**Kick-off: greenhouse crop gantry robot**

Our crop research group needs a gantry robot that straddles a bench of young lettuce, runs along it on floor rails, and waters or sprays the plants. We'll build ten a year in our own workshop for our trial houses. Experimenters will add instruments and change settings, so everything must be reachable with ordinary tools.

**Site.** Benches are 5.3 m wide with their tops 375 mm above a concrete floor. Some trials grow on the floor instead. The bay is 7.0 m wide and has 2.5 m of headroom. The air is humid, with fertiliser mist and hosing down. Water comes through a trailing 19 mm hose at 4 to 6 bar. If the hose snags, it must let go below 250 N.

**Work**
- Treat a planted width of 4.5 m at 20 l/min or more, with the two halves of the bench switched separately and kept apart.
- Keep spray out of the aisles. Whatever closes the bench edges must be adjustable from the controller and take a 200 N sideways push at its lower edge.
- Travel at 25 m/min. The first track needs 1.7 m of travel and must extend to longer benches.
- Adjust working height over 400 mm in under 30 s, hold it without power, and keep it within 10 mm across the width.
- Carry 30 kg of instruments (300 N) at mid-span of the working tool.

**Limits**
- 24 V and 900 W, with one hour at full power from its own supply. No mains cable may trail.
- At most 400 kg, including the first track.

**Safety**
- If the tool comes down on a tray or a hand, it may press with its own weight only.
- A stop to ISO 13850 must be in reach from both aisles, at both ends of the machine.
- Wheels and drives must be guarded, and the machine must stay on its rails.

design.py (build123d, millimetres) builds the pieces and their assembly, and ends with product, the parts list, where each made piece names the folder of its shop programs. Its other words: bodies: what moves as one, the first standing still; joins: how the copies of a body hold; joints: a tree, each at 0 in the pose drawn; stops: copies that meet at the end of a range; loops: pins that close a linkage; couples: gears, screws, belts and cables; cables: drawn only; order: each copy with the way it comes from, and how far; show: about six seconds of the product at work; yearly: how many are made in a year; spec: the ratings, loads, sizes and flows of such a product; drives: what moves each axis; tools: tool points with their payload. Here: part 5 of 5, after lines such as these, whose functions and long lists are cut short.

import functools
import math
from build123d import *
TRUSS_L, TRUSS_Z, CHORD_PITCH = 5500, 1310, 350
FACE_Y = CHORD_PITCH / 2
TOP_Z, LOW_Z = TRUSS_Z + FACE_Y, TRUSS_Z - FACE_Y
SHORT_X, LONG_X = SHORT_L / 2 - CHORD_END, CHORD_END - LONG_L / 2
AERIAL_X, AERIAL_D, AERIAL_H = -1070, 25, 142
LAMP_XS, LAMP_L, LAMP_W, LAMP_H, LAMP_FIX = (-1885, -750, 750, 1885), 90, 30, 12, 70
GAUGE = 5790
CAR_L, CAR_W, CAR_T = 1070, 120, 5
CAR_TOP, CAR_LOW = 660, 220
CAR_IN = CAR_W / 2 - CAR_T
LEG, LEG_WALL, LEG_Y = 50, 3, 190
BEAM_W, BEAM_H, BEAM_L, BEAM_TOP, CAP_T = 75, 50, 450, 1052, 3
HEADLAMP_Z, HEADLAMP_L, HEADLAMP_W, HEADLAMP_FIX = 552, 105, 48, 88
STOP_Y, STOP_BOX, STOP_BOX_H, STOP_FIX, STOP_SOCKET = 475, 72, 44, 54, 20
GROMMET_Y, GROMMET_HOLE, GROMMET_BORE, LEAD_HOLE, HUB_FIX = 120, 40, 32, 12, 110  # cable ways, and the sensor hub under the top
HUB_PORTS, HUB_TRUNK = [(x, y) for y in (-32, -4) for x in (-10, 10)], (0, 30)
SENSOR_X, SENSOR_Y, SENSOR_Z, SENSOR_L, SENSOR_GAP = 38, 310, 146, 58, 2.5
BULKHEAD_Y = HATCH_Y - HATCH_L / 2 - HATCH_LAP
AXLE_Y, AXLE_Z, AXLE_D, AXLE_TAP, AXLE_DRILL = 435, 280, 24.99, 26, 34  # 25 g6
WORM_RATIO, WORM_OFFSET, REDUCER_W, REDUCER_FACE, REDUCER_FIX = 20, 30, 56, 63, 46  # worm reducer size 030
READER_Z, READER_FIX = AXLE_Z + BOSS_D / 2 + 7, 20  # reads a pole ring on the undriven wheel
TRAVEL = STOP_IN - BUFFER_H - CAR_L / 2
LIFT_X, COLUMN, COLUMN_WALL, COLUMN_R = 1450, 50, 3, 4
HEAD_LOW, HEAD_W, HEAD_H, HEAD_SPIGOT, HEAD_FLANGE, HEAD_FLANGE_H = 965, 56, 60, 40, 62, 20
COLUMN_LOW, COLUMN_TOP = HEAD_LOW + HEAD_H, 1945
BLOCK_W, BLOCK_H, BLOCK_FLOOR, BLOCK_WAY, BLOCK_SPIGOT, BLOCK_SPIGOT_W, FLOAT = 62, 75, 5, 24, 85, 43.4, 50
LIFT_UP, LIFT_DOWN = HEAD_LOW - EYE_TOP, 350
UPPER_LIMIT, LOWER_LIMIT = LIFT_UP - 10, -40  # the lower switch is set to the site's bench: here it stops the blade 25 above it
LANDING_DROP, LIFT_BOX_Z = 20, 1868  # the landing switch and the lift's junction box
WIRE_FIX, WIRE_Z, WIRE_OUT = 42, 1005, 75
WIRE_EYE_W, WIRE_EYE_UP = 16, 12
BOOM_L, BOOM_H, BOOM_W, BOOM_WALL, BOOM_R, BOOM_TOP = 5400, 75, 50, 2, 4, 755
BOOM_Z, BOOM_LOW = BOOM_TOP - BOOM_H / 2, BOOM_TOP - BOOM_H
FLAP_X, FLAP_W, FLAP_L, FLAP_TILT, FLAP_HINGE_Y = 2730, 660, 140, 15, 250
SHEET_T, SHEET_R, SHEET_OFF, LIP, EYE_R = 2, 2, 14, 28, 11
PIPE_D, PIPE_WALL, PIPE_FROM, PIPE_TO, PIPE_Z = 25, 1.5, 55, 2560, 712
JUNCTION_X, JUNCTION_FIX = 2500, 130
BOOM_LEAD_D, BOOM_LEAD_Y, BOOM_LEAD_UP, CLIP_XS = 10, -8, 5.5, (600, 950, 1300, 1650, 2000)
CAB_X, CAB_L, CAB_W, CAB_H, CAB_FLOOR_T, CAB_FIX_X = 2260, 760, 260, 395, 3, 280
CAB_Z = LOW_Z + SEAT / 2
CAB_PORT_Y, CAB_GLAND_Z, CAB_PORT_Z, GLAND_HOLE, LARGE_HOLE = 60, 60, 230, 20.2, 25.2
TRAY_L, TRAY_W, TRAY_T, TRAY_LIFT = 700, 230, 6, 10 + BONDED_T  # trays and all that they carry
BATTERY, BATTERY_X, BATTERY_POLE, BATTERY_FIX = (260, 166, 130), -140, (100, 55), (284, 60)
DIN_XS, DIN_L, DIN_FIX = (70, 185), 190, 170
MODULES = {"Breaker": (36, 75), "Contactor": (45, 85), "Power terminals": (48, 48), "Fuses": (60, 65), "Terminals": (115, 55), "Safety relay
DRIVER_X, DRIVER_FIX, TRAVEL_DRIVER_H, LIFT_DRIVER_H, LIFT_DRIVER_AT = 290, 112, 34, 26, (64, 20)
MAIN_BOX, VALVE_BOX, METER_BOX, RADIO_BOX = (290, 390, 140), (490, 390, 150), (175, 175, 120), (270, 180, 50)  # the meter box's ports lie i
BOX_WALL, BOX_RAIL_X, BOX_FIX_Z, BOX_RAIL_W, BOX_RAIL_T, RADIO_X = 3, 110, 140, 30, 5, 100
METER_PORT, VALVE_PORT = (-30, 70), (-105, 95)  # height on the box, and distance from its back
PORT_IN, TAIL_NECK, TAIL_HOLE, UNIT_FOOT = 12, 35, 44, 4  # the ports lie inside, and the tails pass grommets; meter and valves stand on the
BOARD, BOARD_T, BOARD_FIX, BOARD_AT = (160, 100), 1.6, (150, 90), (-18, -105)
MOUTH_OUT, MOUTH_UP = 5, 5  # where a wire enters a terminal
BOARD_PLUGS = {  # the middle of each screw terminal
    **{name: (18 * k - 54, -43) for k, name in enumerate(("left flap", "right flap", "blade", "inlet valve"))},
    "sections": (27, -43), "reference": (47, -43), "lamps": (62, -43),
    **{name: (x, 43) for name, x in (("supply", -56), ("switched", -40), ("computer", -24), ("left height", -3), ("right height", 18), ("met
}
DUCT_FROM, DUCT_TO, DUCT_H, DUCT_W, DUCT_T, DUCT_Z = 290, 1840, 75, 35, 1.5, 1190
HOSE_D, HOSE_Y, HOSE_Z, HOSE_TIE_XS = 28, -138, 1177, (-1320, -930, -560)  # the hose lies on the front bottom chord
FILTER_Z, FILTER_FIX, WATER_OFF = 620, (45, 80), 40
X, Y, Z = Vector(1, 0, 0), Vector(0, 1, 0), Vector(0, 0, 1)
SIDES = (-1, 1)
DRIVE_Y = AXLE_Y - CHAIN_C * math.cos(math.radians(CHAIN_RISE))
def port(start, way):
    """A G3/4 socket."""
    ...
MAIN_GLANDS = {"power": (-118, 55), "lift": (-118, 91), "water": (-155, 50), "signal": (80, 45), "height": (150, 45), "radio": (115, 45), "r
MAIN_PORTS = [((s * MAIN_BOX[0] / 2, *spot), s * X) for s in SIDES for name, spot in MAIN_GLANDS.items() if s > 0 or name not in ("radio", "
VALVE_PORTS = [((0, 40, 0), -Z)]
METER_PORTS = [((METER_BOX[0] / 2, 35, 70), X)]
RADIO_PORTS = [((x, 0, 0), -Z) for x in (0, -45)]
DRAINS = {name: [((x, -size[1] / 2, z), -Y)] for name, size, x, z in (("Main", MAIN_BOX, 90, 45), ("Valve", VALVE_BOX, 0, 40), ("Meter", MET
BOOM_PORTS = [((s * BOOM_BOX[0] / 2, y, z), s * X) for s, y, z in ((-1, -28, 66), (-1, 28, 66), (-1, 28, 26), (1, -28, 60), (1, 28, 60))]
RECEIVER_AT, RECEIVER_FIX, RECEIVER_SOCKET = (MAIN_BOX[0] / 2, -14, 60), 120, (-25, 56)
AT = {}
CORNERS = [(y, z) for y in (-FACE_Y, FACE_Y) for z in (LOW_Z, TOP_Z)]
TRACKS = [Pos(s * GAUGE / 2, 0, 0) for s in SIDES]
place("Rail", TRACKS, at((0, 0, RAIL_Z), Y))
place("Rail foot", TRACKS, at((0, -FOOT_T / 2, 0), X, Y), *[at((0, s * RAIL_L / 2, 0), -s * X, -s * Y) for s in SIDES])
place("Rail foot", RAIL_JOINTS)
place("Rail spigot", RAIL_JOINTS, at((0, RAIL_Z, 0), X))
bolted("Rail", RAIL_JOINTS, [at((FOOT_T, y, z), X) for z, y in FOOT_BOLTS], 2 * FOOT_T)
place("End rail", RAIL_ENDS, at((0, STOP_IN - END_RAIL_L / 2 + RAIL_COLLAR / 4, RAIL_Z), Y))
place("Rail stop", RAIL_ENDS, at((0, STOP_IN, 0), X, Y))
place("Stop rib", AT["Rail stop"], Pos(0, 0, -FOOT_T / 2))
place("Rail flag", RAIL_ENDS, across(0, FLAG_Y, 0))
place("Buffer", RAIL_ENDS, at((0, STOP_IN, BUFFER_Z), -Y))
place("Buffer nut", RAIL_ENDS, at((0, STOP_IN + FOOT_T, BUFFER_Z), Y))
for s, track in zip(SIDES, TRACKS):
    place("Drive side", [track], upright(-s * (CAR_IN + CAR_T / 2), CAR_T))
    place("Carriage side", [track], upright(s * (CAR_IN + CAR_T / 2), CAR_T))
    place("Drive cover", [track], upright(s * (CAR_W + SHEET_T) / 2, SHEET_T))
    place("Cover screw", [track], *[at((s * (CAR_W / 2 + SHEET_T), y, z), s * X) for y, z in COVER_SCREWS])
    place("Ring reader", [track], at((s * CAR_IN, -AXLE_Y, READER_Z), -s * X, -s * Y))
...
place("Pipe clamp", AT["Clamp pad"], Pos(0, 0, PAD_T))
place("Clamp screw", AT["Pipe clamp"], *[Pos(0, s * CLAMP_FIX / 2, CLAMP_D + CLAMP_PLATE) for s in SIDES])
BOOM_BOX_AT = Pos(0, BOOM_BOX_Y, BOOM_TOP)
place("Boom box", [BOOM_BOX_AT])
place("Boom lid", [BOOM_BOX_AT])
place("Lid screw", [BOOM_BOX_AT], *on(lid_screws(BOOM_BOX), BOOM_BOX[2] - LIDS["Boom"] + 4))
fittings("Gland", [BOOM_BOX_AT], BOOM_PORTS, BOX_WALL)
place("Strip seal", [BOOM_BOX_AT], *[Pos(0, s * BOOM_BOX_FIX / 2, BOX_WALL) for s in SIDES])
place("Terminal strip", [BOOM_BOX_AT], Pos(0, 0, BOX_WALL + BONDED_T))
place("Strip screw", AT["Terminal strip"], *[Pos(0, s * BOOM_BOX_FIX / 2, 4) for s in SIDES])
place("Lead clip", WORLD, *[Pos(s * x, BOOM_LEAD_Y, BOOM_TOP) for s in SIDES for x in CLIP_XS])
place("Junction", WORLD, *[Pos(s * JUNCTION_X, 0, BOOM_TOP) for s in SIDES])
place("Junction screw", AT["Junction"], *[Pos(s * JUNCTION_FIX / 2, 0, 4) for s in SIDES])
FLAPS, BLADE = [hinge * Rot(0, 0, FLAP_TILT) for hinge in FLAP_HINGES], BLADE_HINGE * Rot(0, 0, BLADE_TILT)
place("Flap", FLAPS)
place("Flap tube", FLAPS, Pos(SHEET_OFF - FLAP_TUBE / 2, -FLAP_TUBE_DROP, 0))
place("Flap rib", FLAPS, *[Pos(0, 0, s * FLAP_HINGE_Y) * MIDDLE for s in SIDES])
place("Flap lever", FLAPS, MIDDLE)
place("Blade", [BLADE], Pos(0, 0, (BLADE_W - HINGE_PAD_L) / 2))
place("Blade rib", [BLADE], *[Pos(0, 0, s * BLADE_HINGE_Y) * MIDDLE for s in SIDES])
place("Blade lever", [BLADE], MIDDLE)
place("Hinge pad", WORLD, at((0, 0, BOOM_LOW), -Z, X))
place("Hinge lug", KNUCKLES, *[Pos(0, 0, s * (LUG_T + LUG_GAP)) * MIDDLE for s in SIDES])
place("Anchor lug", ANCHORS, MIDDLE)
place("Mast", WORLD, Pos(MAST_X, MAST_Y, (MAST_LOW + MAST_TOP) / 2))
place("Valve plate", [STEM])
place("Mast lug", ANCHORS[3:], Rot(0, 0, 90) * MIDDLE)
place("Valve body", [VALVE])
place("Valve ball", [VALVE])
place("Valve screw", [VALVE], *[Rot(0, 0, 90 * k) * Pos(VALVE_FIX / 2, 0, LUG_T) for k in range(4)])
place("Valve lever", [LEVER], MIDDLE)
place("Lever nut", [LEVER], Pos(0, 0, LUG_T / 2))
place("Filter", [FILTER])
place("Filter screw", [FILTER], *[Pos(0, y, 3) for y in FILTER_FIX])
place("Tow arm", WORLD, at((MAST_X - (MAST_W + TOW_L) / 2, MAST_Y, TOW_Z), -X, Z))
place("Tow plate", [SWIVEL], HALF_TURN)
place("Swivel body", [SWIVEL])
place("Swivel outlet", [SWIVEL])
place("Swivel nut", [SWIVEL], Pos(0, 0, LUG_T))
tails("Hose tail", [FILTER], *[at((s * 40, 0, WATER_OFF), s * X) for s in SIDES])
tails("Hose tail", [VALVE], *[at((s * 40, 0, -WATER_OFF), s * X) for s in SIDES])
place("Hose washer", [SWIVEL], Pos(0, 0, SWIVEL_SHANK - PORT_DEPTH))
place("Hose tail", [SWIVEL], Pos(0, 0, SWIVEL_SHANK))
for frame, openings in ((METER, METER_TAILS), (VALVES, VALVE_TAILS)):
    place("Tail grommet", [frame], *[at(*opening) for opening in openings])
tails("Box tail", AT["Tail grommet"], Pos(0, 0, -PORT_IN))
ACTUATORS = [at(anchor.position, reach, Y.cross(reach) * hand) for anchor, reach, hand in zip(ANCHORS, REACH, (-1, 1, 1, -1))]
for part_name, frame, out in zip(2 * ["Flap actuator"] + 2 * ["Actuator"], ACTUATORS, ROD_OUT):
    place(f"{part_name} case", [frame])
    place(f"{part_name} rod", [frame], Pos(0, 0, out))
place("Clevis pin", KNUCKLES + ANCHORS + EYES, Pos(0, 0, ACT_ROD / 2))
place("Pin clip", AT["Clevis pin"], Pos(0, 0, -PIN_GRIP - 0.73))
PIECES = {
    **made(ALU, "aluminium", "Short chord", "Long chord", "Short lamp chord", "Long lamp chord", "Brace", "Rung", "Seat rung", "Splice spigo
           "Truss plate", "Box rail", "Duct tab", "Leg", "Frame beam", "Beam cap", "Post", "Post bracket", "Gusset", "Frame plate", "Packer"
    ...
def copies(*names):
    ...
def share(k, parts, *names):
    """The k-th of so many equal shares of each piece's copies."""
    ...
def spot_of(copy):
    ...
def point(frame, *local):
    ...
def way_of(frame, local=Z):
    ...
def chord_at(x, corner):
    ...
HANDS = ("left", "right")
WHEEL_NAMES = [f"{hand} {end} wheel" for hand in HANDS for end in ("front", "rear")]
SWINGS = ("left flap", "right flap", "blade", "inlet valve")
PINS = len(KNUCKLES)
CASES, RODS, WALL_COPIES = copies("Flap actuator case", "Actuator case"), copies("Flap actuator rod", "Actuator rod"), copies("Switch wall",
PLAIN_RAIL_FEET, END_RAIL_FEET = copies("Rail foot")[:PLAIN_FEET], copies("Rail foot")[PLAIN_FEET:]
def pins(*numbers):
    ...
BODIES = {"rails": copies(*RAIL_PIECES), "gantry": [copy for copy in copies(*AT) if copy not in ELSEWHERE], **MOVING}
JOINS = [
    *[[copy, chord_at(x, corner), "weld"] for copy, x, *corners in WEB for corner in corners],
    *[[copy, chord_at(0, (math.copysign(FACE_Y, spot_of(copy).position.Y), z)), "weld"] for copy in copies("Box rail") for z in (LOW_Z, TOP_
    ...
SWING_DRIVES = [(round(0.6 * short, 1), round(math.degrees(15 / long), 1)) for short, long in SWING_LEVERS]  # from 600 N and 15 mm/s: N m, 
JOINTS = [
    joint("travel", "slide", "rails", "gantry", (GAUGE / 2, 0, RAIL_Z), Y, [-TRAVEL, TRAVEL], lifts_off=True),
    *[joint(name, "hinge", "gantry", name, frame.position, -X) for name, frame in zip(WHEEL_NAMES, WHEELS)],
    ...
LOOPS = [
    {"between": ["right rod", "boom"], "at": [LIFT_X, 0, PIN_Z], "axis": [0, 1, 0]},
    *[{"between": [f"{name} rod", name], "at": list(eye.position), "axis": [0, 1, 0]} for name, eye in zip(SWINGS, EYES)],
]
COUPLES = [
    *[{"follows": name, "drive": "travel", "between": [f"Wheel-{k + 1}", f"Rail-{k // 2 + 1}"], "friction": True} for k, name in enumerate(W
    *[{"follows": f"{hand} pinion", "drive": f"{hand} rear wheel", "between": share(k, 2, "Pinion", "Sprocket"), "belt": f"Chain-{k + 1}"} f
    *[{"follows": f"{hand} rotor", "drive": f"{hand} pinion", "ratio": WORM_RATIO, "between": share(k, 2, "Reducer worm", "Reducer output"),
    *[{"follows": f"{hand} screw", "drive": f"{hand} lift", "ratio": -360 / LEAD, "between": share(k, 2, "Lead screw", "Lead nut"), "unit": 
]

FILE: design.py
STOPS_AT = [
    *[{"joint": "travel", "at": s * TRAVEL, "between": [f"Carriage {end}-1", f"Buffer-{k + 1}"]} for k, (s, end) in enumerate(zip(SIDES, ("front", "back")))],
    *[{"joint": f"{hand} lift", "at": end, "between": share(k, 2, *pair)} for k, hand in enumerate(HANDS)
      for end, pair in ((LIFT_UP, ("Rod eye", "Lift head")), (-LIFT_DOWN, ("Rod guide", "Stop tube")))],
    *[{"joint": f"{hand} float", "at": end, "between": [f"Bearing block-{k + 1}", share(k, 2, stop)[0]]} for k, hand in enumerate(HANDS)
      for end, stop in ((0, "Column"), (FLOAT, "Float screw"))],
]
DRIVES = [
    # worm and chain give 50.7:1, so 0.64 N m x 50.7 x 0.73 at each rear wheel; 59 rpm is 28 m/min at the 150 mm tread. The driver's limit of 13 A sets the peak
    *[{"joint": f"{hand} rear wheel", "by": share(k, 2, "Travel stator", "Travel rotor"), "rated": 23.5, "peak": 27.8, "speed": 355, "brake": True} for k, hand in enumerate(HANDS)],
    # 3 N m at 300 rpm on Tr16x4, at an efficiency of 0.33; the screw holds its load without power. Within their float they only pull: see the sizes of the lifts
    *[{"joint": f"{hand} lift", "by": share(k, 2, "Lift motor", "Lift shaft"), "rated": 1500, "peak": 2500, "speed": 20} for k, hand in enumerate(HANDS)],
    *[{"joint": name, "by": [CASES[k], RODS[k]], "rated": torque, "peak": torque, "speed": speed} for k, (name, (torque, speed)) in enumerate(zip(SWINGS, SWING_DRIVES))],
]

# ---------------------------------------------------------------- hoses and cables
def cable(d, finish, *runs, bend=None):
    """A cable through the corners of each (body, corners) run. Corners are rounded to 4 d, or as near to bend as the legs allow."""
    bodies, corners = zip(*[(body, Vector(corner)) for body, some in runs for corner in some])
    legs = [b - a for a, b in zip(corners, corners[1:])]
    turns = [math.tan(math.radians(a.get_angle(b)) / 2) for a, b in zip(legs, legs[1:])]
    wanted = [0, *(max((bend or 4 * d) * turn, 3 * d) * (turn > 0.001) for turn in turns), 0]
    room = [min(1, leg.length / (a + b or 1)) for leg, a, b in zip(legs, wanted, wanted[1:])]
    taken = [want * min(room[max(k - 1, 0):k + 1]) for k, want in enumerate(wanted)]
    through = []
    for k, leg in enumerate(legs):
        way = leg.normalized()
        start, end = corners[k] + way * taken[k], corners[k + 1] - way * taken[k + 1]
        for body, spot in ((bodies[k], start), (bodies[k + 1], end)):
            if not through or (spot - Vector(through[-1][1])).length > 1:
                through.append([body, [round(v, 2) for v in spot], [round(v, 4) for v in way]])
    return {"d": d, "finish": finish, "through": through}


def local(frame, *corners):
    return [point(frame, *corner) for corner in corners]


def mirrored(s, *corners):
    return [(s * x, y, z) for x, y, z in corners]


def lead(d, *corners, finish="black rubber", bend=None):
    """A cable that is fast on the gantry from end to end."""
    return cable(d, finish, ("gantry", corners), bend=bend)


def into(frame, x, y, z, reach):
    """The last two corners of a cable that comes down on a terminal."""
    return local(frame, (x, y, z + reach), (x, y, z))


def over(frame, spot, level):
    """The corner above a terminal, at this level of the frame, and the terminal."""
    x, y, _ = (frame.inverse() * Pos(spot)).position
    return [point(frame, x, y, level), spot]


def arch(d, frame, start, end, level, finish="black rubber"):
    """A wire from one terminal up to this level, across, and down to another."""
    return lead(d, *over(frame, start, level)[::-1], *over(frame, end, level), finish=finish)


def pole(module, along, side):
    """A terminal on a rail module's shoulder (side -1 or 1) or on its face (a side in between)."""
    height = MODULES[module.rpartition("-")[0]][1]
    return point(spot_of(module), along, 31 * side, height - 20 * (abs(side) == 1))

def board_plug(name, level, out=20):
    """Down from this level above the board, and into a terminal's mouth."""
    x, y = BOARD_PLUGS[name]
    mouth, corner = (y + math.copysign(reach, y) for reach in (MOUTH_OUT, MOUTH_OUT + out))
    return local(AT["IO board"][0], *[(x, corner, level)] * bool(level), (x, corner, BOARD_T + MOUTH_UP), (x, mouth, BOARD_T + MOUTH_UP))


def computer_plug(x, level):
    return local(AT["Computer"][0], (x, 98, level), (x, 98, 9), (x, 53, 9))


def tail(name, k, reach):
    return into(AT[name][k], 0, 0, 44 + (PORT_IN + 6) * (name == "Box tail"), reach)


def nub(k, reach=15):
    return local(ACTUATORS[k], (-46, 0, 16 - reach), (-46, 0, 16))


def through_gland(s, name, outside, inside):
    """Through a side gland of the main box, inward."""
    return local(MAIN, *[(s * (MAIN_BOX[0] / 2 + out), *MAIN_GLANDS[name]) for out in (outside, 0, -inside)])


RED, GREY_SHEATH, RED_WIRE = "#b8202e rubber", "#566270 rubber", "red rubber"
LANE_Z, TOP_LANE = LOW_Z + 33, (28 - FACE_Y, TOP_Z - 28)  # cables are tied every 300 along the inside of the chords; only the hose has its ties drawn
SOCKET_Z, PANEL_TERMINALS, RELAY = COLUMN_TOP + BLOCK_H + 168, "Terminals-3", "Safety relay-1"


def hoses():
    """Swivel, filter, ball valve, meter and section valves; then a loop to each manifold."""
    elbows = [local(frame, (0, 205, -20), (0, 72, -20)) for frame in AT["Elbow"]]
    riser = tail("Hose tail", 4, 0)[1]
    return [
        lead(HOSE_D, riser, (riser.X, riser.Y, FILTER_Z), tail("Hose tail", 1, 0)[1], finish=RED, bend=100),
        lead(HOSE_D, *tail("Hose tail", 0, 115)[::-1], *tail("Hose tail", 2, 105), finish=RED, bend=200),
        lead(HOSE_D, *tail("Hose tail", 3, 110)[::-1], (-2900, 480, 1300), (-2815, 280, 1310), (-2815, -290, 1300), (-2610, -215, 1170), *tail("Box tail", 0, 90), finish=RED, bend=150),
        lead(HOSE_D, *tail("Box tail", 1, 190)[::-1], (-1835, -140, 1200), (-1650, HOSE_Y, HOSE_Z), (-450, HOSE_Y, HOSE_Z), *tail("Box tail", 4, 290), finish=RED, bend=120),
        cable(HOSE_D, RED, ("gantry", [*tail("Box tail", 3, 100)[::-1], (-510, 220, 900)]), ("boom", [(-500, 220, 610), (-280, 270, 600), *elbows[0]]), bend=200),
        cable(HOSE_D, RED, ("gantry", [*tail("Box tail", 2, 110)[::-1], (440, 220, 1020), (545, 10, 850)]), ("boom", [(420, -80, 675), (190, -20, 880), *elbows[1]]), bend=200),
    ]


def cabinet_cables(k):
    """Battery, breaker, contactors, fuses and travel driver, and the tails of the cabinet's sockets."""
    s, tray = SIDES[k], TRAYS[k]
    breaker, first, second, blocks, fuses, terminals = share(k, 2, "Breaker", "Contactor", "Power terminals", "Fuses") + [f"Terminals-{k + 1}"]
    plus, minus = (point(AT["Battery"][k], BATTERY_POLE[0], side * BATTERY_POLE[1], BATTERY[2] + 12) for side in SIDES)
    pack, live, zero = -16, 0, 16  # the three distribution blocks
    travel, lift, control, charge = -24, -12, 12, 24  # the fuse holders; the middle one is the switched rail's

    def socket(name, d, end, level):
        start, corner = local(AT[name][k], (0, 0, -12), (0, 0, -18 - 3 * d))
        return lead(d, start, *over(tray, corner, level)[::-1], *over(tray, end, level))

    def isolator(side, block):
        return lead(6, *into(AT["Isolator"][0], side * 17, 0, -SHEET_T - 62, -30 - 8 * side)[::-1], *over(tray, pole(blocks, block, -1), 140 + 5 * side), finish=RED_WIRE)
    return [
        arch(5, tray, plus, pole(breaker, -9, 1), 165, RED_WIRE), arch(5, tray, minus, pole(breaker, 9, 1), 175),
        arch(5, tray, pole(breaker, -9, -1), pole(blocks, pack, -0.5), 120, RED_WIRE), arch(5, tray, pole(breaker, 9, -1), pole(blocks, zero, -0.5), 130),
        *[isolator(side, block) for side, block in zip(SIDES, (pack, live)) if k == 0],
        arch(5, tray, pole(blocks, live, 1), pole(first, -10, 1), 100, RED_WIRE), arch(5, tray, pole(first, -10, -1), pole(second, -10, -1), 100, RED_WIRE),
        arch(5, tray, pole(second, -10, 1), pole(fuses, travel, 1), 110, RED_WIRE), arch(4, tray, pole(blocks, live, -0.5), pole(fuses, control, 1), 100, RED_WIRE),
        arch(4, tray, pole(fuses, control, -1), pole(terminals, -36, -1), 85, RED_WIRE), arch(4, tray, pole(blocks, zero, -1), pole(terminals, 52, 1), 70),
        arch(5, tray, pole(fuses, travel, -1), driver_plug(k, 34), 80, RED_WIRE), arch(5, tray, pole(blocks, zero, 0), driver_plug(k, -34), 85),
        arch(4, tray, pole(terminals, -45, 1), pole(first, 12, -0.4), 115, GREY_SHEATH), arch(4, tray, pole(terminals, -10, 1), pole(second, 12, -0.4), 115, GREY_SHEATH),
        arch(6, tray, pole(terminals, 0, -1), driver_plug(k, -14), 75, GREY_SHEATH),
        lead(7, *local(AT["Charge socket"][k], (0, 0, -16), (0, 0, -70)), *over(tray, pole(fuses, charge, -0.4), 213)),
        arch(4, tray, pole(fuses, charge, 1), pole(blocks, pack, 0.5), 140, RED_WIRE),
        socket("Link plug", 14, pole(blocks, 6, 0.4), 250), socket("Power plug", 12, pole(fuses, lift, 0), 232 - 35 * (s > 0)), socket("Signal plug", 10, pole(terminals, 24, 0.4), 197 + 35 * (s > 0)),
    ]


def driver_plug(k, x):
    return point(AT["Travel driver"][k], x, 24, TRAVEL_DRIVER_H + 10)


def truss_cables(k):
    """The power and the signal bus from a cabinet to the main box, and that side's two lamps."""
    s, tray = SIDES[k], TRAYS[k]
    port, end = CAB_PORT_Z - TRAY_LIFT - TRAY_T, CAB_L / 2
    return [
        lead(12, *into(AT["Power plug"][k], 0, 0, 50, 50)[::-1], *mirrored(s, (1640, -104, LANE_Z), (470, -104, LANE_Z), (330, -130, 1215)), *through_gland(s, "power", 120, 50),
             *local(MAIN, (s * 70, -30, 100)), *over(MAIN, pole(PANEL_TERMINALS, s * 36, -0.3), 122)),
        lead(10, *into(AT["Signal plug"][k], 0, 0, 50, 50)[::-1], *mirrored(s, (1640, 122, LANE_Z - 8), (460, 122, LANE_Z - 8), (300, 60, 1290), (215, -110, 1390)), *through_gland(s, "signal", 62, 42),
             *local(MAIN, (s * 103, MAIN_GLANDS["signal"][0], 112)), *over(MAIN, pole(PANEL_TERMINALS, s * 28 - 12, -1), 112), finish=GREY_SHEATH),
        lead(6, *local(LAMPS[3 * k], (-s * LAMP_L / 2, 0, 6), (-s * 69, 0, 6), (-s * 69, -92, 6)), *mirrored(s, (1805, -110, CAB_Z + CAB_FLOOR_T + CAB_PORT_Z)),
             *local(tray, *[(x - end, -s * CAB_PORT_Y, port) for x in (-70, 30)], (60 - end, -s * CAB_PORT_Y, 275)), *over(tray, pole(f"Terminals-{k + 1}", -25, 0.4), 275)),
        lead(4, *local(LAMPS[1 + k], (-s * LAMP_L / 2, 0, 6), (-s * 70, 0, 6), (-s * 70, -45, 6)), *mirrored(s, (680, TOP_LANE[0], 1442), (740, *TOP_LANE), (1740, *TOP_LANE), (1765, -175, 1440)),
             *local(LAMPS[3 * k], (-s * 110, -45, 6), (-s * 100, 7, 6), (-s * LAMP_L / 2, 7, 6))),
    ]


def link_cable():
    left, right = ([*into(AT["Link plug"][k], 0, 0, 50, 55)[::-1], (s * 1600, 100, LANE_Z)] for k, s in enumerate(SIDES))
    return lead(14, *left, *right[::-1])


def drop_cables(k):
    """From the cabinet's outer end down beside the legs: motor, encoder, hub, the two stop buttons and, on the left, the inlet actuator."""
    s, tray, track, terminals = SIDES[k], TRAYS[k], TRACKS[k], f"Terminals-{k + 1}"
    low, high, end, rail = CAB_GLAND_Z - TRAY_LIFT - TRAY_T, CAB_PORT_Z - TRAY_LIFT - TRAY_T, CAB_L / 2, GAUGE / 2

    def leave(y, z, inside, outside, start=None, level=None):
        """From a terminal through a gland, and down to the truss plate's foot."""
        rise = [*over(tray, start, level)[::-1], *local(tray, (end - inside, y, level))[:level != z]] if start else []
        return [*rise, *local(tray, (end - inside, y, z), (end + outside, y, z), (end + outside, y, -95))]

    def to_grommet(dx, dy):
        return mirrored(s, *[(rail + x + dx, y + dy, z) for x, y, z in ((-66, 140, 975), (-50, 140, 820), (0, GROMMET_Y, 730), (0, GROMMET_Y, 590))])

    def to_stop(number):
        return [point(STOPS[2 * k + number], 0, STOP_BOX / 2 + reach, STOP_SOCKET) for reach in (50, 22)]
    beside_leg, top, under = rail - LEG / 2 - 6, CAR_TOP + 4, BEAM_TOP - BEAM_H - 4
    actuator = [*leave(s * (CAB_PORT_Y + 3.6), high, 70, 84, pole(terminals, 45, -0.4), high), *mirrored(s, (rail - 70, 175, 1030), (rail - 55, 205, 700), (rail - 60, 480, 690))]
    return [
        lead(14, *leave(0, low, end - DRIVER_X - 29, 75), *to_grommet(-7, 0), *into(MOTORS[k] * Rot(-90, 0, 0), 0, DRIVE_Y - GROMMET_Y - REDUCER_FACE, 48, 45)),
        lead(8, *leave(s * CAB_PORT_Y, low, 38, 55, pole(terminals, 20, -0.4), 160), *to_grommet(7, -5)[:-1], *mirrored(s, (rail + 7, GROMMET_Y - 5, 565)), *hub_port(k, HUB_TRUNK, 62), finish=GREY_SHEATH),
        lead(6, *leave(s * (CAB_PORT_Y - 2.8), high, 48, 78, driver_plug(k, -24), 150), *to_grommet(6, 6)[:-1], *mirrored(s, (rail + 6, GROMMET_Y + 6, 520)), *local(MOTORS[k], (0, 90, -156), (0, 40, -156))),
        lead(5, *leave(-s * (CAB_PORT_Y + 3), low, 30, 46, pole(terminals, -35, -0.4), 180), *mirrored(s, (rail - 60, 70, 985), (rail - 20, 20, under), (rail - 20, LEG / 2 + 4 - LEG_Y, under),
             (rail - 20, LEG / 2 + 4 - LEG_Y, top + 60), (beside_leg, LEG / 2 + 10 - LEG_Y, top + 35), (beside_leg, -LEG_Y + 10, top), (beside_leg, -LEG_Y - LEG, top)), *to_stop(0)),
        lead(5, *leave(-s * (CAB_PORT_Y - 3), low, 30, 46, pole(terminals, -20, -0.4), 170), *mirrored(s, (rail - 125, 85, 980), (rail - 85, LEG_Y - 20, 935), (beside_leg, LEG_Y - 10, 880), (beside_leg, LEG_Y - 10, top), (beside_leg, LEG_Y + LEG, top)), *to_stop(1)),
        *[cable(5, "black rubber", ("gantry", actuator), ("inlet valve actuator", nub(3, 60)))] * (k == 0),
    ]


def hub_port(k, spot, reach):
    return into(AT["Sensor hub"][k], *spot, 28, reach)


def carriage_cables(k):
    """From the hub to the lamp, the two limit sensors and the pole ring's reader."""
    def run(number, level, *corners):
        return lead(5, *hub_port(k, HUB_PORTS[number], CAR_TOP - CAR_T - 28 - level)[::-1], *local(TRACKS[k], *corners))

    def forward(number, x, rise, *corners):
        """Through the bulkhead's grommet."""
        level = HEADLAMP_Z + rise
        return run(number, level, (x, BULKHEAD_Y + 30, level), (x, BULKHEAD_Y - 40, level), *corners)
    sensor, reader = SENSOR_Z + SENSOR_L, SIDES[k] * (CAR_IN - 8)
    return [
        forward(2, -6, 0, (-SENSOR_X, -SENSOR_Y, HEADLAMP_Z), (-SENSOR_X, -SENSOR_Y, sensor)),
        forward(3, 0, 7, (0, -STOP_Y, HEADLAMP_Z), (0, -CAR_L / 2 - 3, HEADLAMP_Z)),
        forward(1, 6, -6, (reader, -AXLE_Y, HEADLAMP_Z - 6), (reader, -AXLE_Y, READER_Z + 6)),
        run(0, 530, (-24, 90, 530), (-24, SENSOR_Y - 10, 530), (0, SENSOR_Y - 10, 490), (0, SENSOR_Y, 290), (SENSOR_X, SENSOR_Y, sensor + 28), (SENSOR_X, SENSOR_Y, sensor)),
    ]

def lift_cables(k):
    """Motor, switches and height encoder of one lift. The motor's lead has slack for the block's float."""
    s, drum, box = SIDES[k], AT["Wire drum"][k], AT["Lift box"][k]
    lower, upper, landing = (z - LIFT_BOX_Z for z in REED_ZS)
    return [
        lead(9, *local(box, (0, -39, 24), (0, -90, 24)), *mirrored(s, (LIFT_X + 45, 30, 1720), (LIFT_X + 45, -40, 1660), (LIFT_X + 65 - 25 * s, -50, 1570), (LIFT_X + 65 - 25 * s, -60, 1460),
             (LIFT_X - 80, -88, 1290), (1080, -90, LANE_Z), (470, -90, LANE_Z), (320, -130, 1240)), *through_gland(s, "lift", 130, 50),
             *into(AT["Lift driver"][k], s * 15, 24, LIFT_DRIVER_H + 10, 45), bend=120),
        cable(8, "black rubber", ("gantry", [*local(box, (0, 39, 24), (0, 70, 24)), *mirrored(s, (LIFT_X + 40, 110, 2000), (LIFT_X + 150, 60, 2080))]),
              (f"{HANDS[k]} block", mirrored(s, (LIFT_X + 130, 0, SOCKET_Z), (LIFT_X + 44, 0, SOCKET_Z))), bend=60),
        lead(3, *local(box, (0, lower + 15, 4), (0, lower + 35, 4), (15, lower + 60, 8), (15, -33, 8))),
        lead(3, *local(box, (-6, upper, 4), (-15, upper, 4), (-15, -33, 8))), lead(3, *local(box, (6, landing, 4), (15, landing, 4), (15, 33, 8))),
        lead(6, *local(drum, (30, 0, 90), (56, 0, 90), (56, 60, 90)), *mirrored(s, (1300, 255, 1070), (1260, 255, DUCT_Z + 10), (1200, 222, DUCT_Z + 10), (268, 222, DUCT_Z + 10), (268, 222, 1300), (260, 100, 1340), (245, -140, 1445)),
             *through_gland(s, "height", 85, 30), *local(MAIN, (s * 115, 40, 90)), *board_plug(f"{HANDS[k]} height", 60, 22)),
        cable(1, "stainless steel", ("gantry", [point(drum, 0, -42, WIRE_OUT - HEAD_W / 2)]), ("boom", [(s * (LIFT_X - WIRE_OUT), 0, BOOM_TOP + WIRE_EYE_UP + WIRE_EYE_W / 2)])),
    ]


def boom_cables():
    """Two loops from the main box to the boom's terminal strip, and the leads to its three actuators."""
    strip = AT["Terminal strip"][0]

    def port(number, outside, inside):
        (x, y, z), way = BOOM_PORTS[number]
        return [point(BOOM_BOX_AT, x, y, z) + way * outside, point(BOOM_BOX_AT, x, y, z) - way * inside]

    def loop(d, finish, k, y, *plugs):
        start = local(AT["Angle plug"][k], (36, 0, 16))[0]
        return [cable(d, finish, ("gantry", [start, start - X * 200, (-610 - 15 * k, y, 960), (-650 - 15 * k, y, 700 - 10 * k)]),
                      ("boom", [(-400, y, 625 - 15 * k), *port(k, 125, 70 + 10 * k), point(strip, 10 * k - 5, BOOM_PORTS[k][0][1] * 0.9, 18)]), bend=400),
                *[lead(3, *local(AT["Angle plug"][k], (4 - 4 * n, 0, -12), (4 - 4 * n, 0, -23)), *board_plug(plug, None, 17), finish=finish) for n, plug in enumerate((*plugs, "reference"))]]

    def flap(k, number):
        s, inlet = SIDES[k], BOOM_TOP + 17
        y, z = BOOM_LEAD_Y, BOOM_TOP + BOOM_LEAD_UP
        along = mirrored(s, (175, -30, 795), (285, y, z), (JUNCTION_X - 200, y, z), (JUNCTION_X - 110, y, inlet), (JUNCTION_X - 58, y, inlet))
        down = mirrored(s, (JUNCTION_X + 58, y, inlet), (JUNCTION_X + 90, y, inlet), (JUNCTION_X + 90, -45, inlet - 10), (JUNCTION_X + 70, -45, 675))
        return [cable(BOOM_LEAD_D, GREY_SHEATH, ("boom", [point(strip, s * 10, 22, 13 + 3 * k), *port(number, 80, 42)[::-1], *along]), bend=100),
                cable(4.5, "black rubber", ("boom", down), (f"{HANDS[k]} flap actuator", nub(k, 15)), bend=14)]
    return [*loop(12, GREY_SHEATH, 0, -260, "left flap", "right flap"), *loop(9, "black rubber", 1, -280, "blade"), *flap(0, 2), *flap(1, 4),
            cable(6, "black rubber", ("boom", [point(strip, 10, -22, 16), *port(3, 110, 35)[::-1], (290, -70, 730)]), ("blade actuator", nub(2, 70)), bend=100)]


def control_cables():
    """Inside the main box, and from it to the stop receiver, the meter, the section valves and the radio."""
    def to_board(d, name, along, level, out=20):
        return lead(d, *over(AT["IO board"][0], pole(PANEL_TERMINALS, along, -1), level)[::-1], *board_plug(name, level, out))
    aerial = AT["Aerial"][0]
    radio = 35  # its place along the terminals
    return [
        to_board(5, "supply", -52, 72), to_board(5, "switched", -46, 64), to_board(4, "inlet valve", -32, 78, 24), to_board(4, "reference", 0, 50, 24), to_board(4, "lamps", 6, 56, 24),
        arch(6, MAIN, pole(PANEL_TERMINALS, -35, 1), pole(RELAY, 0, 1), 125),
        *[arch(6, MAIN, pole(PANEL_TERMINALS, 24 * k - 10, -1), point(AT["Lift driver"][k], -SIDES[k] * 25, 24, LIFT_DRIVER_H + 10), 80) for k in (0, 1)],
        lead(4, *board_plug("computer", 42)[::-1], *computer_plug(18, 42)),
        lead(4, *local(AT["IO board"][0], (22, 9.6, 7), (60, 9.6, 7), (60, 9.6, 35)), *computer_plug(6, 35)),  # USB, controller to computer
        lead(4, *computer_plug(-6, 48)[::-1], *over(AT["Computer"][0], pole(PANEL_TERMINALS, 52, -1), 48)),
        lead(6, *into(AT["Stop receiver"][0], *RECEIVER_SOCKET, 56, 20)[::-1], *through_gland(1, "receiver", 76, 30), *local(MAIN, (100, 130, 127)), *over(MAIN, pole(RELAY, 14, 0.5), 127)),
        lead(6, *local(RADIO, (0, -22, 26), (0, 0, 26), (0, 0, -70)), (170, -100, 1425), (225, -160, 1425), *through_gland(1, "radio", 80, 45),
             *local(MAIN, (100, 146, 88)), *over(MAIN, pole(PANEL_TERMINALS, radio, 1), 88)),
        lead(4, *computer_plug(-18, 55)[::-1], *over(AT["Computer"][0], pole(PANEL_TERMINALS, radio, -1), 55)),  # the radio's data
        lead(6, *local(aerial, (0, -AERIAL_D / 2, 8), (0, -75, 8), (0, -75, -65)), *local(RADIO, (-110, 130, -50), (-45, 0, -60), (-45, 0, 24), (-45, -22, 24))),
        lead(6, *local(METER, (22, 35, 70), (METER_BOX[0] / 2 + 60, 35, 70)), (-1960, -206, 1275), (-1800, -135, 1250), (-1650, -120, 1200), (-450, -120, 1200), (-320, -160, 1205),
             *through_gland(-1, "water", 100, 40), *board_plug("meter", 46, 22), bend=60),
        lead(7, point(AT["Section valves"][0], 0, 78, 0), *local(VALVES, (0, 40, VALVE_PORT[1]), (0, 40, -110)), (210, 30, 1300), (280, -150, 1225),
             *through_gland(1, "water", 110, 35), *local(MAIN, (100, -178, 62)), *board_plug("sections", 55, 25), bend=40),
    ]


# Supply rails
#   24 V packs: two 25 Ah LiFePO4 batteries, each behind its 40 A breaker, joined by the link cable (3 x 6 mm2); charged at the cabinets' sockets,
#   each on a 20 A fuse of its own.
#   24 V live: behind the lockable main switch on the left cabinet, which cuts both packs from all else; the link's third core takes it to the right.
#   24 V control, 4 A fuse in each cabinet: safety relay, stop receiver, contactor coils, the drivers' logic, encoders, sensors, radio, headlamps and the IO board.
#   24 V drives, behind each cabinet's two contactors in series: 17 A a side, 25 A peak. Fuses of 25 A for the travel driver and 15 A for the lift driver.
#   24 V switched, behind the left contactors on a 10 A fuse: the board's four actuator bridges (2.1 A each at most) and two valve outputs, 9.2 A at most.
#   5 V, 2 A, from the board's converter: computer, controller and the actuators' potentiometers.
#   Each power bus (6 x 2.5 mm2) carries the lift's rail, and the left one the control and switched rails too. Each signal bus (18 x 0.34 mm2) carries
#   CAN 2, stop loops 4, coils 2, mirror contacts 2, lamps 2 and, on the left, the inlet actuator's 5. A cabinet uses 26 of its 44 terminal ways.
# Loads and inputs
#   Travel motor (11 A, limited to 13 A) and brake: travel driver, by the 14 mm cable (4 x 2.5 mm2 and a brake pair). Its encoder: by its own 6 mm lead, 12 cores.
#   Forward and reverse limit sensors, pole ring reader and headlamp: the carriage's hub, its grey trunk and the terminals; the first three go on to the
#   travel driver. The front flag lies under one skirt and the rear flag under the other, so each end has its own signal; the front one is also home.
#   The pole rings measure what each carriage really travels: 10 mm between the two, or slip of a driven wheel, stops both drives.
#   Lift motor (6 A, 12 A peak), its Hall encoder and the three reed switches: the column's junction box, then the 9 mm cable (2 x 1.5 mm2 and eight
#   signal cores) to the lift driver. The upper switch stops the rise. The lower one, set to the bench, stops the descent, and so does the landing
#   switch, which opens when the block rises; the computer also stops a lift whose motor runs on while its height encoder stands.
#   Height encoders and flow meter with pressure switch: board inputs, by their own leads; the height leads lie in the ducts.
#   Flap and blade actuators (1.5 A) and their potentiometers: board bridges and inputs, by the grey and the black loop to the boom box.
#   Inlet actuator and its potentiometer: likewise, by its own lead and the left signal bus. Section valves (0.33 A each): board outputs, by the 7 mm lead.
#   Radio (0.13 A): its 6 mm lead takes 24 V control and 0 V from the main box's terminals; its data pair goes on from there to the computer.
#   Truss lamps (0.5 A): a board output, by the signal buses to the outer lamps and on to the inner ones.
#   Each stop button has its own 4-core lead to the terminals. With the radio receiver they lie in series in both channels of the safety relay, whose
#   contacts switch only the coils: one the first contactor of each cabinet, one the second (0.5 A each). The drives stop, the brakes close and the
#   section valves shut; the handset's start key resets it only if all four mirror contacts have closed.
# Water: the site's trailing hose, breakaway and swivel, filter and regulator (3.5 bar), ball valve, meter, section valves, manifolds; 20 nozzles give 24 l/min at 3 bar.
CABLES = [
    *hoses(), *[c for k in (0, 1) for c in cabinet_cables(k) + truss_cables(k) + drop_cables(k) + carriage_cables(k) + lift_cables(k)], link_cable(), *boom_cables(), *control_cables(),
]


# ---------------------------------------------------------------- order of assembly
def put(items, way, travel, **more):
    """One step, from a direction in the machine's frame."""
    return [{"put": items, "from": list(way), "travel": travel, **more}]


def fit(items, travel, local=Z):
    """Each copy comes along an axis of its own: one step for each direction."""
    ways = {}
    for copy in items:
        ways.setdefault(tuple(round(v, 5) + 0.0 for v in way_of(spot_of(copy), local)), []).append(copy)
    return [step for way, some in ways.items() for step in put(some, way, travel)]


def each(mine, *steps):
    """Steps of (piece or pieces, travel) or (piece or pieces, travel, own axis)."""
    return [step for names, *how in steps for step in fit(mine(*names.split(", ")), *how)]


def group(name, first, *steps):
    return [{"group": name, "steps": [{"put": first}, *[step for some in steps for step in some]]}]


def within(name, x0, x1):
    return [copy for copy in copies(name) if x0 < spot_of(copy).position.X < x1]


def rail_order(k):
    """A plain section and two end sections are welded and galvanised apart, and bolted together."""
    hand, steps = HANDS[k], []
    for n, end in enumerate(("front", "rear"), 2 * k):
        def mine(*names):
            return share(n, 4, *names)
        steps += group(f"{hand} {end} section", mine("End rail"), put([END_RAIL_FEET[n], *mine("Rail flag")], -Z, 40),
                       each(mine, ("Rail stop", 30, X), ("Stop rib", 30, X), ("Buffer", 45), ("Buffer nut", 40)))
    return steps + group(f"{hand} rail", share(k, 2, "Rail"), put(PLAIN_RAIL_FEET[3 * k:3 * k + 3], -Z, 40), fit(share(k, 2, "Rail spigot"), 50),
                         put([f"@{hand} front section"], -Y, 50), put([f"@{hand} rear section"], Y, 50), fit(share(k, 2, "Rail bolt"), 40), fit(share(k, 2, "Rail nut"), 25))


def wheel_order(k):
    def mine(*names):
        return share(k, 4, *names)
    rings = mine("Wheel bearing outer", "Wheel bearing inner")
    return group(WHEEL_NAMES[k], mine("Wheel"), fit(rings[::2], 30, -Z), fit(mine("Mid spacer"), 75), fit(rings[1::2], 40), fit(mine("End spacer"), 20),
                 fit(share(k // 2, 2, ("Pole ring", "Sprocket")[k % 2]), 20), fit(mine("Sprocket screw"), 25))


def skirt_order(k):
    return group(f"skirt {k + 1}", share(k, 4, "Skirt"), fit(share(k, 4, "Rail sensor"), 70, -Z), fit(share(k, 4, "Sensor nut"), 55))

def carriage_order(k):
    def mine(*names):
        return share(k, 2, *names)
    hand, out = HANDS[k], SIDES[k] * X
    mast = put(["Mast-1"], Y, 50) + put(copies("Valve plate", "Mast lug"), X, 50) + fit(["Tow arm-1"], 60) + put(["Tow plate-1"], -Z, 20) if k == 0 else []
    inlet = [*fit(copies("Valve body", "Valve ball"), 70, -Z), *each(copies, ("Valve screw", 20), ("Valve lever", 30), ("Lever nut", 20), ("Filter", 30), ("Filter screw", 20),
                                                                     ("Swivel body, Swivel outlet", 40, -Z), ("Swivel nut", 30)),
             *fit(copies("Tail seal")[:4], 10), *fit(copies("Hose washer"), 25), *fit(copies("Hose tail"), 25), *actuator_order(3, X)] if k == 0 else []
    return [
        *wheel_order(2 * k), *wheel_order(2 * k + 1),
        *group(f"{hand} drive", mine("Reducer case", "Reducer output", "Reducer worm"), put(mine("Travel stator", "Travel rotor", "Travel brake", "Travel encoder"), -Y, 40),
               each(mine, ("Motor screw", 25), ("Key", 15, X), ("Pinion", 35), ("Pinion screw", 15), ("Packer", 20, -Z), ("Reducer screw", 25))),
        *group(f"{hand} drive side", mine("Drive side"), fit(mine("Packer stud"), 30, -Z)),
        *group(f"{hand} carriage", mine("Carriage top"), put([f"@{hand} drive side"], -out, 30), put(mine("Carriage front", "Rail sweeper"), -Y, 20), put(mine("Carriage back"), Y, 20),
               put(mine("Bulkhead", "Top rib", "Nip guard"), out, 120), put(mine("Carriage side"), out, 20), put(mine("Leg"), Z, 20), put(mine("Frame beam"), Z, 20), fit(mine("Beam cap"), 20),
               put(mine("Post"), Z, 20), fit(mine("Gusset"), 80, X), put(mine("Post bracket"), -out, 20), put(mine("Frame plate"), -out, 20), mast,
               each(mine, ("Post plug", 25), ("Sensor hub", 440), ("Hub screw", 420)),
               fit(mine("Grommet")[:1], 20), [{"put": mine("Grommet")[1:], "path": [[0, -50, 0], [0, 0, -420]]}], put(mine("Ring reader"), -Z, 140), fit(mine("Reader screw"), 20),
               put([f"@{WHEEL_NAMES[2 * k]}"], -Z, 220), put([f"@{WHEEL_NAMES[2 * k + 1]}"], -Z, 220), each(mine, ("Axle", 140), ("Axle washer", 15), ("Axle bolt", 40)),
               put([f"@{hand} drive"], out, 130), each(mine, ("Reducer washer", 120), ("Packer nut", 120)), [{"put": mine("Chain"), "in_place": "wound"}],
               put(mine("Drive cover"), out, 40), fit(mine("Cover screw"), 15),
               each(mine, ("Stop box, Stop collar, Stop head", 30), ("Stop screw", 55), ("Headlamp, Headlamp lens", 20), ("Headlamp screw", 25)), inlet),
    ]


def actuator_order(k, way):
    return put([CASES[k], RODS[k]], way, 80) + pin_order(PINS + k, PINS + 4 + k)


def pin_order(*numbers):
    """A hinge's pin is brought in beside its knuckle first."""
    return [{"put": [copy], "path": [list(way_of(spot_of(copy)) * 30)] + [list(way_of(spot_of(copy), -X) * 60)] * (k < PINS)}
            for k, copy in zip(numbers, pins(*numbers)[::2])] + fit(pins(*numbers)[1::2], 15, -X)


def truss_order():
    """Each chord is spliced by itself. Two ladders are welded from them in a jig, and joined by the top and bottom braces;
    the sockets are welded on last, pinned to the jig's end plates."""
    def between(*pairs):
        return [copy for copy, _, *corners in WEB if sorted(corners) in pairs]

    def ladder(face, k):
        return group(f"{face} ladder", [f"@chord {k + 1}"], put(between(CORNERS[k:k + 2]), Z, 30), put([f"@chord {k + 2}"], Z, 30))
    return [*[step for k, corner in enumerate(CORNERS) for step in group(
                f"chord {k + 1}", [chord_at(LONG_X, corner)], put(share(k, 4, "Splice spigot"), -X, 80), put([chord_at(SHORT_X, corner)], -X, 80))],
            *ladder("front", 0), *ladder("rear", 2),
            *group("truss", ["@front ladder"], put(between(CORNERS[::2], CORNERS[1::2]), Y, 30), put(["@rear ladder"], Y, 30),
                   put(copies("Duct tab"), Y, 20), each(copies, ("Box rail", 20), ("Aerial pad", 20), ("Chord socket", 30, -Z)))]


def in_wall(mine, *names):
    """Fittings from outside, then their locknuts."""
    return [step for name in names for step in fit(mine(name), 25) + fit(mine(f"{name} nut"), 15)]


def row_order(rail):
    """The modules of one rail, from its first on."""
    mine = [module for module, other, _ in JOINS if other == rail]
    return [step for module in sorted(mine, key=lambda c: (spot_of(rail).inverse() * spot_of(c)).position.X) for step in fit([module], DIN_L, X)]


def cabinet_order(k):
    def mine(*names):
        return share(k, 2, *names)

    def here(name):
        return within(name, *sorted((SIDES[k] * CAB_X + s * (CAB_L / 2 + 1) for s in SIDES)))

    def on_walls(name):
        return [copy for copy in here(name) if abs(spot_of(copy).position.Y) < CAB_W / 2]
    hand = HANDS[k]
    return [
        *group(f"{hand} tray", mine("Tray"), put(here("DIN rail"), Z, 20), fit(mine("DIN screw"), 15), *[row_order(rail) for rail in here("DIN rail")],
               each(mine, ("Travel driver", 20), ("Driver screw", 15), ("Battery", 20), ("Battery screw", 20))),
        *group(f"{hand} lid", mine("Cabinet lid"), fit(mine("Keeper stud"), 20), put(mine("Lid seal"), -Z, 40), fit(here("Lid grip"), 20)),
        *group(f"{hand} cabinet", mine("Cabinet floor"), *[put([wall], Z, 400) for wall in WALL_COPIES[2 * k:2 * k + 2]], fit(here("Meter pad"), 20), fit(mine("Latch stud"), 20),
               in_wall(on_walls, "Gland", "Large gland", "Link plug", "Power plug", "Signal plug", "Breather"), each(mine, ("Charge socket", 25), ("Socket nut", 20)),
               put(copies("Floor seal")[4 * k:4 * k + 4], Z, 400), put(mine("Tray spacer"), Z, 400)),
    ]


def lift_order(k):
    def mine(*names):
        return share(k, 2, *names)
    hand, rings = HANDS[k], mine("Lift bearing outer", "Lift bearing inner")
    return [
        *group(f"{hand} guide", mine("Rod guide"), fit(mine("Magnet"), 10)),
        *group(f"{hand} block", mine("Bearing block"), fit(mine("Landing magnet"), 10)),
        *group(f"{hand} spindle", mine("Lead screw", "Lead nut"), put([f"@{hand} guide"], -Z, 460), put(mine("Lift rod"), -Z, 440)),
        *group(f"{hand} column", mine("Column"), fit(mine("Column lug"), 20)),
        *group(f"{hand} lift", mine("Lift head"), each(mine, ("Rod bush", 35), ("Rod wiper", 15, -Z), ("Stop tube", 20)), put([f"@{hand} column"], Z, 360), fit(mine("Column screw"), 20),
               put([f"@{hand} spindle"], Z, 1150), put([f"@{hand} block"], Z, 160), fit(mine("Float screw"), 20), put(rings[::2], Z, 80), put(rings[1::2], Z, 80),
               each(mine, ("Spindle shim", 60), ("Spindle nut", 60), ("Bearing sleeve", 60), ("Coupling", 50), ("Lift motor, Lift shaft", 30), ("Lift motor screw", 25),
                    ("Rod eye", 60, -Z), ("Eye bolt", 60), ("Pivot sleeve", 60), ("Reed switch, Lift box", 15))),
    ]


def boom_order():
    steps = []
    for k, hand in enumerate(HANDS):
        def mine(*names):
            return share(k, 2, *names)
        # Nozzle bodies and clamps open and go on from the side
        threaded = sorted(mine("Nozzle", "Pipe clamp"), key=lambda c: abs(spot_of(c).position.X))
        steps += group(f"{hand} side", mine("Side rail"), fit(mine("Side post"), 90, Y), put(mine("Side sill"), -Z, 90), fit(mine("Side doubler"), 20))
        steps += group(f"{hand} flap", mine("Flap"), each(mine, ("Flap tube", 40, -X), ("Flap rib, Flap lever", 40, -X)))
        steps += group(f"{hand} pipe", mine("Manifold"), *[put([copy], SIDES[k] * X, PIPE_TO + 40 - abs(spot_of(copy).position.X)) for copy in threaded],
                       fit(mine("Flush cap"), 30), fit(mine("Elbow"), 30, -Z))
    return steps + group("blade", ["Blade-1"], fit(copies("Blade rib", "Blade lever"), 40, -X)) + group(
        "boom", ["Boom-1"], put(["@left side"], -X, 20), put(["@right side"], X, 20),
        each(copies, ("Centre arm", 20), ("Arm cap", 20), ("Instrument plate", 20), ("Boom hanger", 20), ("Wire eye", 20, -Y), ("Clamp pad", 20), ("Hinge pad", 20)), put(copies("Hinge lug", "Anchor lug"), -Z, 20),
        put(["@left pipe"], Y, 400), put(["@right pipe"], Y, 400), fit(copies("Clamp screw"), 55),
        *[put([f"@{name}"], -Z, 60) for name in SWINGS[:3]], pin_order(*range(PINS)),
        actuator_order(0, Vector(1, 0, -1)), actuator_order(1, Vector(-1, 0, -1)), actuator_order(2, -Z),
        each(copies, ("Lead clip", 20), ("Junction", 20), ("Junction screw", 20), ("Boom box", 20), ("Strip seal", 100), ("Terminal strip", 100), ("Strip screw", 100)),
        fit(copies("Gland")[TRUSS_GLANDS:], 20), fit(copies("Gland nut")[TRUSS_GLANDS:], 15), fit(copies("Boom lid"), 20), fit(copies("Lid screw")[-4:], 30))


def box_order(name, frame, ports, *more):
    """A box with its glands and its drain."""
    def mine(piece):
        return [copy for copy in copies(piece) if any((spot_of(copy).position - point(frame, *where)).length <= 2 * BOX_WALL for where, _ in ports + DRAINS.get(name, []))]
    return group(f"{name.lower()} box", [f"{name} box-1"], in_wall(mine, "Gland", "Breather"), *more)


def tail_order(copy):
    """A box's seal or tail is brought in beside its port first: from the box's front, or from below the truss."""
    out, beside = way_of(spot_of(copy)), math.copysign(1, spot_of(copy).position.Y) * Y
    return {"put": [copy], "path": [list(out * 100), list((beside if abs(out.X) > 0.5 else -Z) * 150)]}


def u_bolt_order(copy):
    """Where a brace stands in its way, the U-bolt goes on further along the chord and slides to its place."""
    x, y, z = spot_of(copy).position
    return {"put": [copy], "path": [[-130, 0, 0]] * (x > 0 and (y < 0) == (z < TRUSS_Z)) + [list(way_of(spot_of(copy)) * -112)]}

# The site anchors the rails to its floor, with as many plain sections as its bench is long
# The bridge lies on trestles while each carriage is hung on its dowels and bolted. The gantry is then slung by its chords onto the rails, and the skirts go on.
ORDER = [
    *rail_order(0), *rail_order(1), *carriage_order(0), *carriage_order(1), *[step for k in range(4) for step in skirt_order(k)], *truss_order(),
    *cabinet_order(0), *cabinet_order(1), *lift_order(0), *lift_order(1), *boom_order(),
    *box_order("Main", MAIN, MAIN_PORTS, each(copies, ("Angle plug", 25), ("Plug nut", 20), ("Stop receiver", 20)), fit(copies("Small seal")[:2], 10), fit(copies("Receiver screw"), 20)),
    *box_order("Valve", VALVES, VALVE_PORTS), *box_order("Meter", METER, METER_PORTS), *box_order("Radio", RADIO, RADIO_PORTS),
    *group("panel", ["Panel-1"], each(copies, ("Standoff", 15, -Z), ("IO board, Computer", 20), ("Board screw", 15)), fit(copies("DIN rail")[-1:], 20), fit(copies("Panel rail screw"), 15),
           row_order(copies("DIN rail")[-1]), each(copies, ("Lift driver", 20), ("Lift driver screw", 20))),
    *[step for k, hand in enumerate(HANDS) for step in group(
        f"{hand} plate", share(k, 2, "Truss plate"), each(lambda *names: share(k, 2, *names), ("Frame dowel", 30), ("Half coupler", 20), ("Spigot bolt", 35), ("Plate bumper", 20)))],
    *group("gantry", ["@truss"], put(["@radio box"], Z, 50), fit(copies("Floor seal")[8:], 20), fit(copies("Crush sleeve")[8:], 40),
           each(copies, ("Radio bolt", 55), ("Radio nut", 20), ("Radio", 30), ("Aerial", 20)),
           [u_bolt_order(copy) for copy in copies("U bolt")], each(copies, ("Lift bearer", 70, -Y), ("U bolt nut", 25)),
           *[put([f"@{hand} {part}"], Z, 450) for part in ("cabinet", "tray") for hand in HANDS],
           fit(copies("Tray bolt"), 400), fit(copies("Crush sleeve")[:8], 45), fit(copies("Tray nut"), 20),
           [{"put": ["Isolator-1"], "path": [[0, -20, 0], [0, 0, 320]]}], fit(["Isolator handle-1"], 90), *[put([f"@{hand} lid"], Z, 40) for hand in HANDS],
           each(copies, ("Latch, Latch keeper", 45), ("Latch nut", 30), ("Cable duct", 20, Y), ("Duct screw", 15), ("Lamp, Lamp lens", 20), ("Lamp screw", 25)),
           put(["@valve box"], Y, 60), fit(copies("Box seal")[4:], 150), each(copies, ("Section valves", 150), ("Valve box screw", 150)),
           put(["@meter box"], -Y, 120), fit(copies("Small seal")[2:], 110), each(copies, ("Flow meter", 120), ("Meter box screw", 110)),
           fit(copies("Tail grommet"), 15), [tail_order(copy) for copy in copies("Tail seal")[4:] + copies("Box tail")],
           put(["@main box"], -Y, 20), fit(copies("Box seal")[:4], 140), put(["@panel"], -Y, 140), fit(copies("Panel screw"), 140),
           each(copies, ("Main lid, Valve lid, Meter lid, Radio lid", 40)), fit(copies("Lid screw")[:-4], 50),
           *[put([f"@{hand} plate"], s * X, 50) for s, hand in zip(SIDES, HANDS)], each(copies, ("Taper pin", 70), ("Taper nut", 20)),
           *[[{"put": [f"@{hand} lift"], "path": [[12, 0, 0], [0, 0, 850]]}] for hand in HANDS],
           each(copies, ("Column strap", 60, Y), ("Strap bolt", 75), ("Strap nut", 20), ("Wire drum, Wire encoder", 30), ("Drum screw", 20)),
           *[put([f"@{hand} carriage"], s * X, 40) for s, hand in zip(SIDES, HANDS)], each(copies, ("Frame bolt", 45), ("Frame nut", 25))),
    {"put": ["@left rail"]}, *put(["@right rail"], Z, 500), *put(["@gantry"], Z, 400),
    *[step for k, skirt in enumerate(AT["Skirt"]) for step in put([f"@skirt {k + 1}"], way_of(skirt, X), 70)], *fit(copies("Skirt screw"), 20),
    {"put": ["@boom"], "path": [[0, 0, -80], [0, -1000, 0]]}, *each(copies, ("Hanger washer", 15), ("Hanger bolt", 100), ("Hanger nut", 30)),
    {"put": copies("Hose tie"), "in_place": "tied"},
]

product = {
    "name": "Greenhouse gantry robot",
    "yearly": 10,
    "pieces": PIECES,
    "bodies": BODIES,
    "joins": JOINS,
    "joints": JOINTS,
    "loops": LOOPS,
    "couples": COUPLES,
    "stops": STOPS_AT,
    "drives": DRIVES,
    "tools": [{"on": "Boom-1", "at": [0, 0, BOOM_Z], "payload_kg": 30}],
    "cables": CABLES,
    "order": ORDER,
    "show": [
        {"move": {"left lift": UPPER_LIMIT, "right lift": UPPER_LIMIT, "inlet valve": 90, "travel": -600}, "seconds": 1.5},
        {"move": {"left lift": LOWER_LIMIT, "right lift": LOWER_LIMIT, "left flap": -23, "right flap": -23, "blade": -33}, "seconds": 1.2},
        {"move": {"inlet valve": 0}, "light": True, "seconds": 0.5},
        {"move": {"travel": 700}, "seconds": 2.5, "steady": True},
        {"move": {"left lift": 0, "right lift": 0, "left flap": 0, "right flap": 0, "blade": 0, "travel": 0}, "seconds": 1.5},
    ],
    "spec": {"grams": 318000, "volts": 24, "watts": 900,
             "loads": [{"on": "Boom-1", "newtons": 300, "way": [0, 0, -1], "at": [0, 0, BOOM_TOP]},
                       {"on": "Flap-2", "newtons": 200, "way": [-1, 0, 0], "at": list(point(FLAPS[1], SHEET_OFF + SHEET_T, 10 - FLAP_L, 0))}]},
}
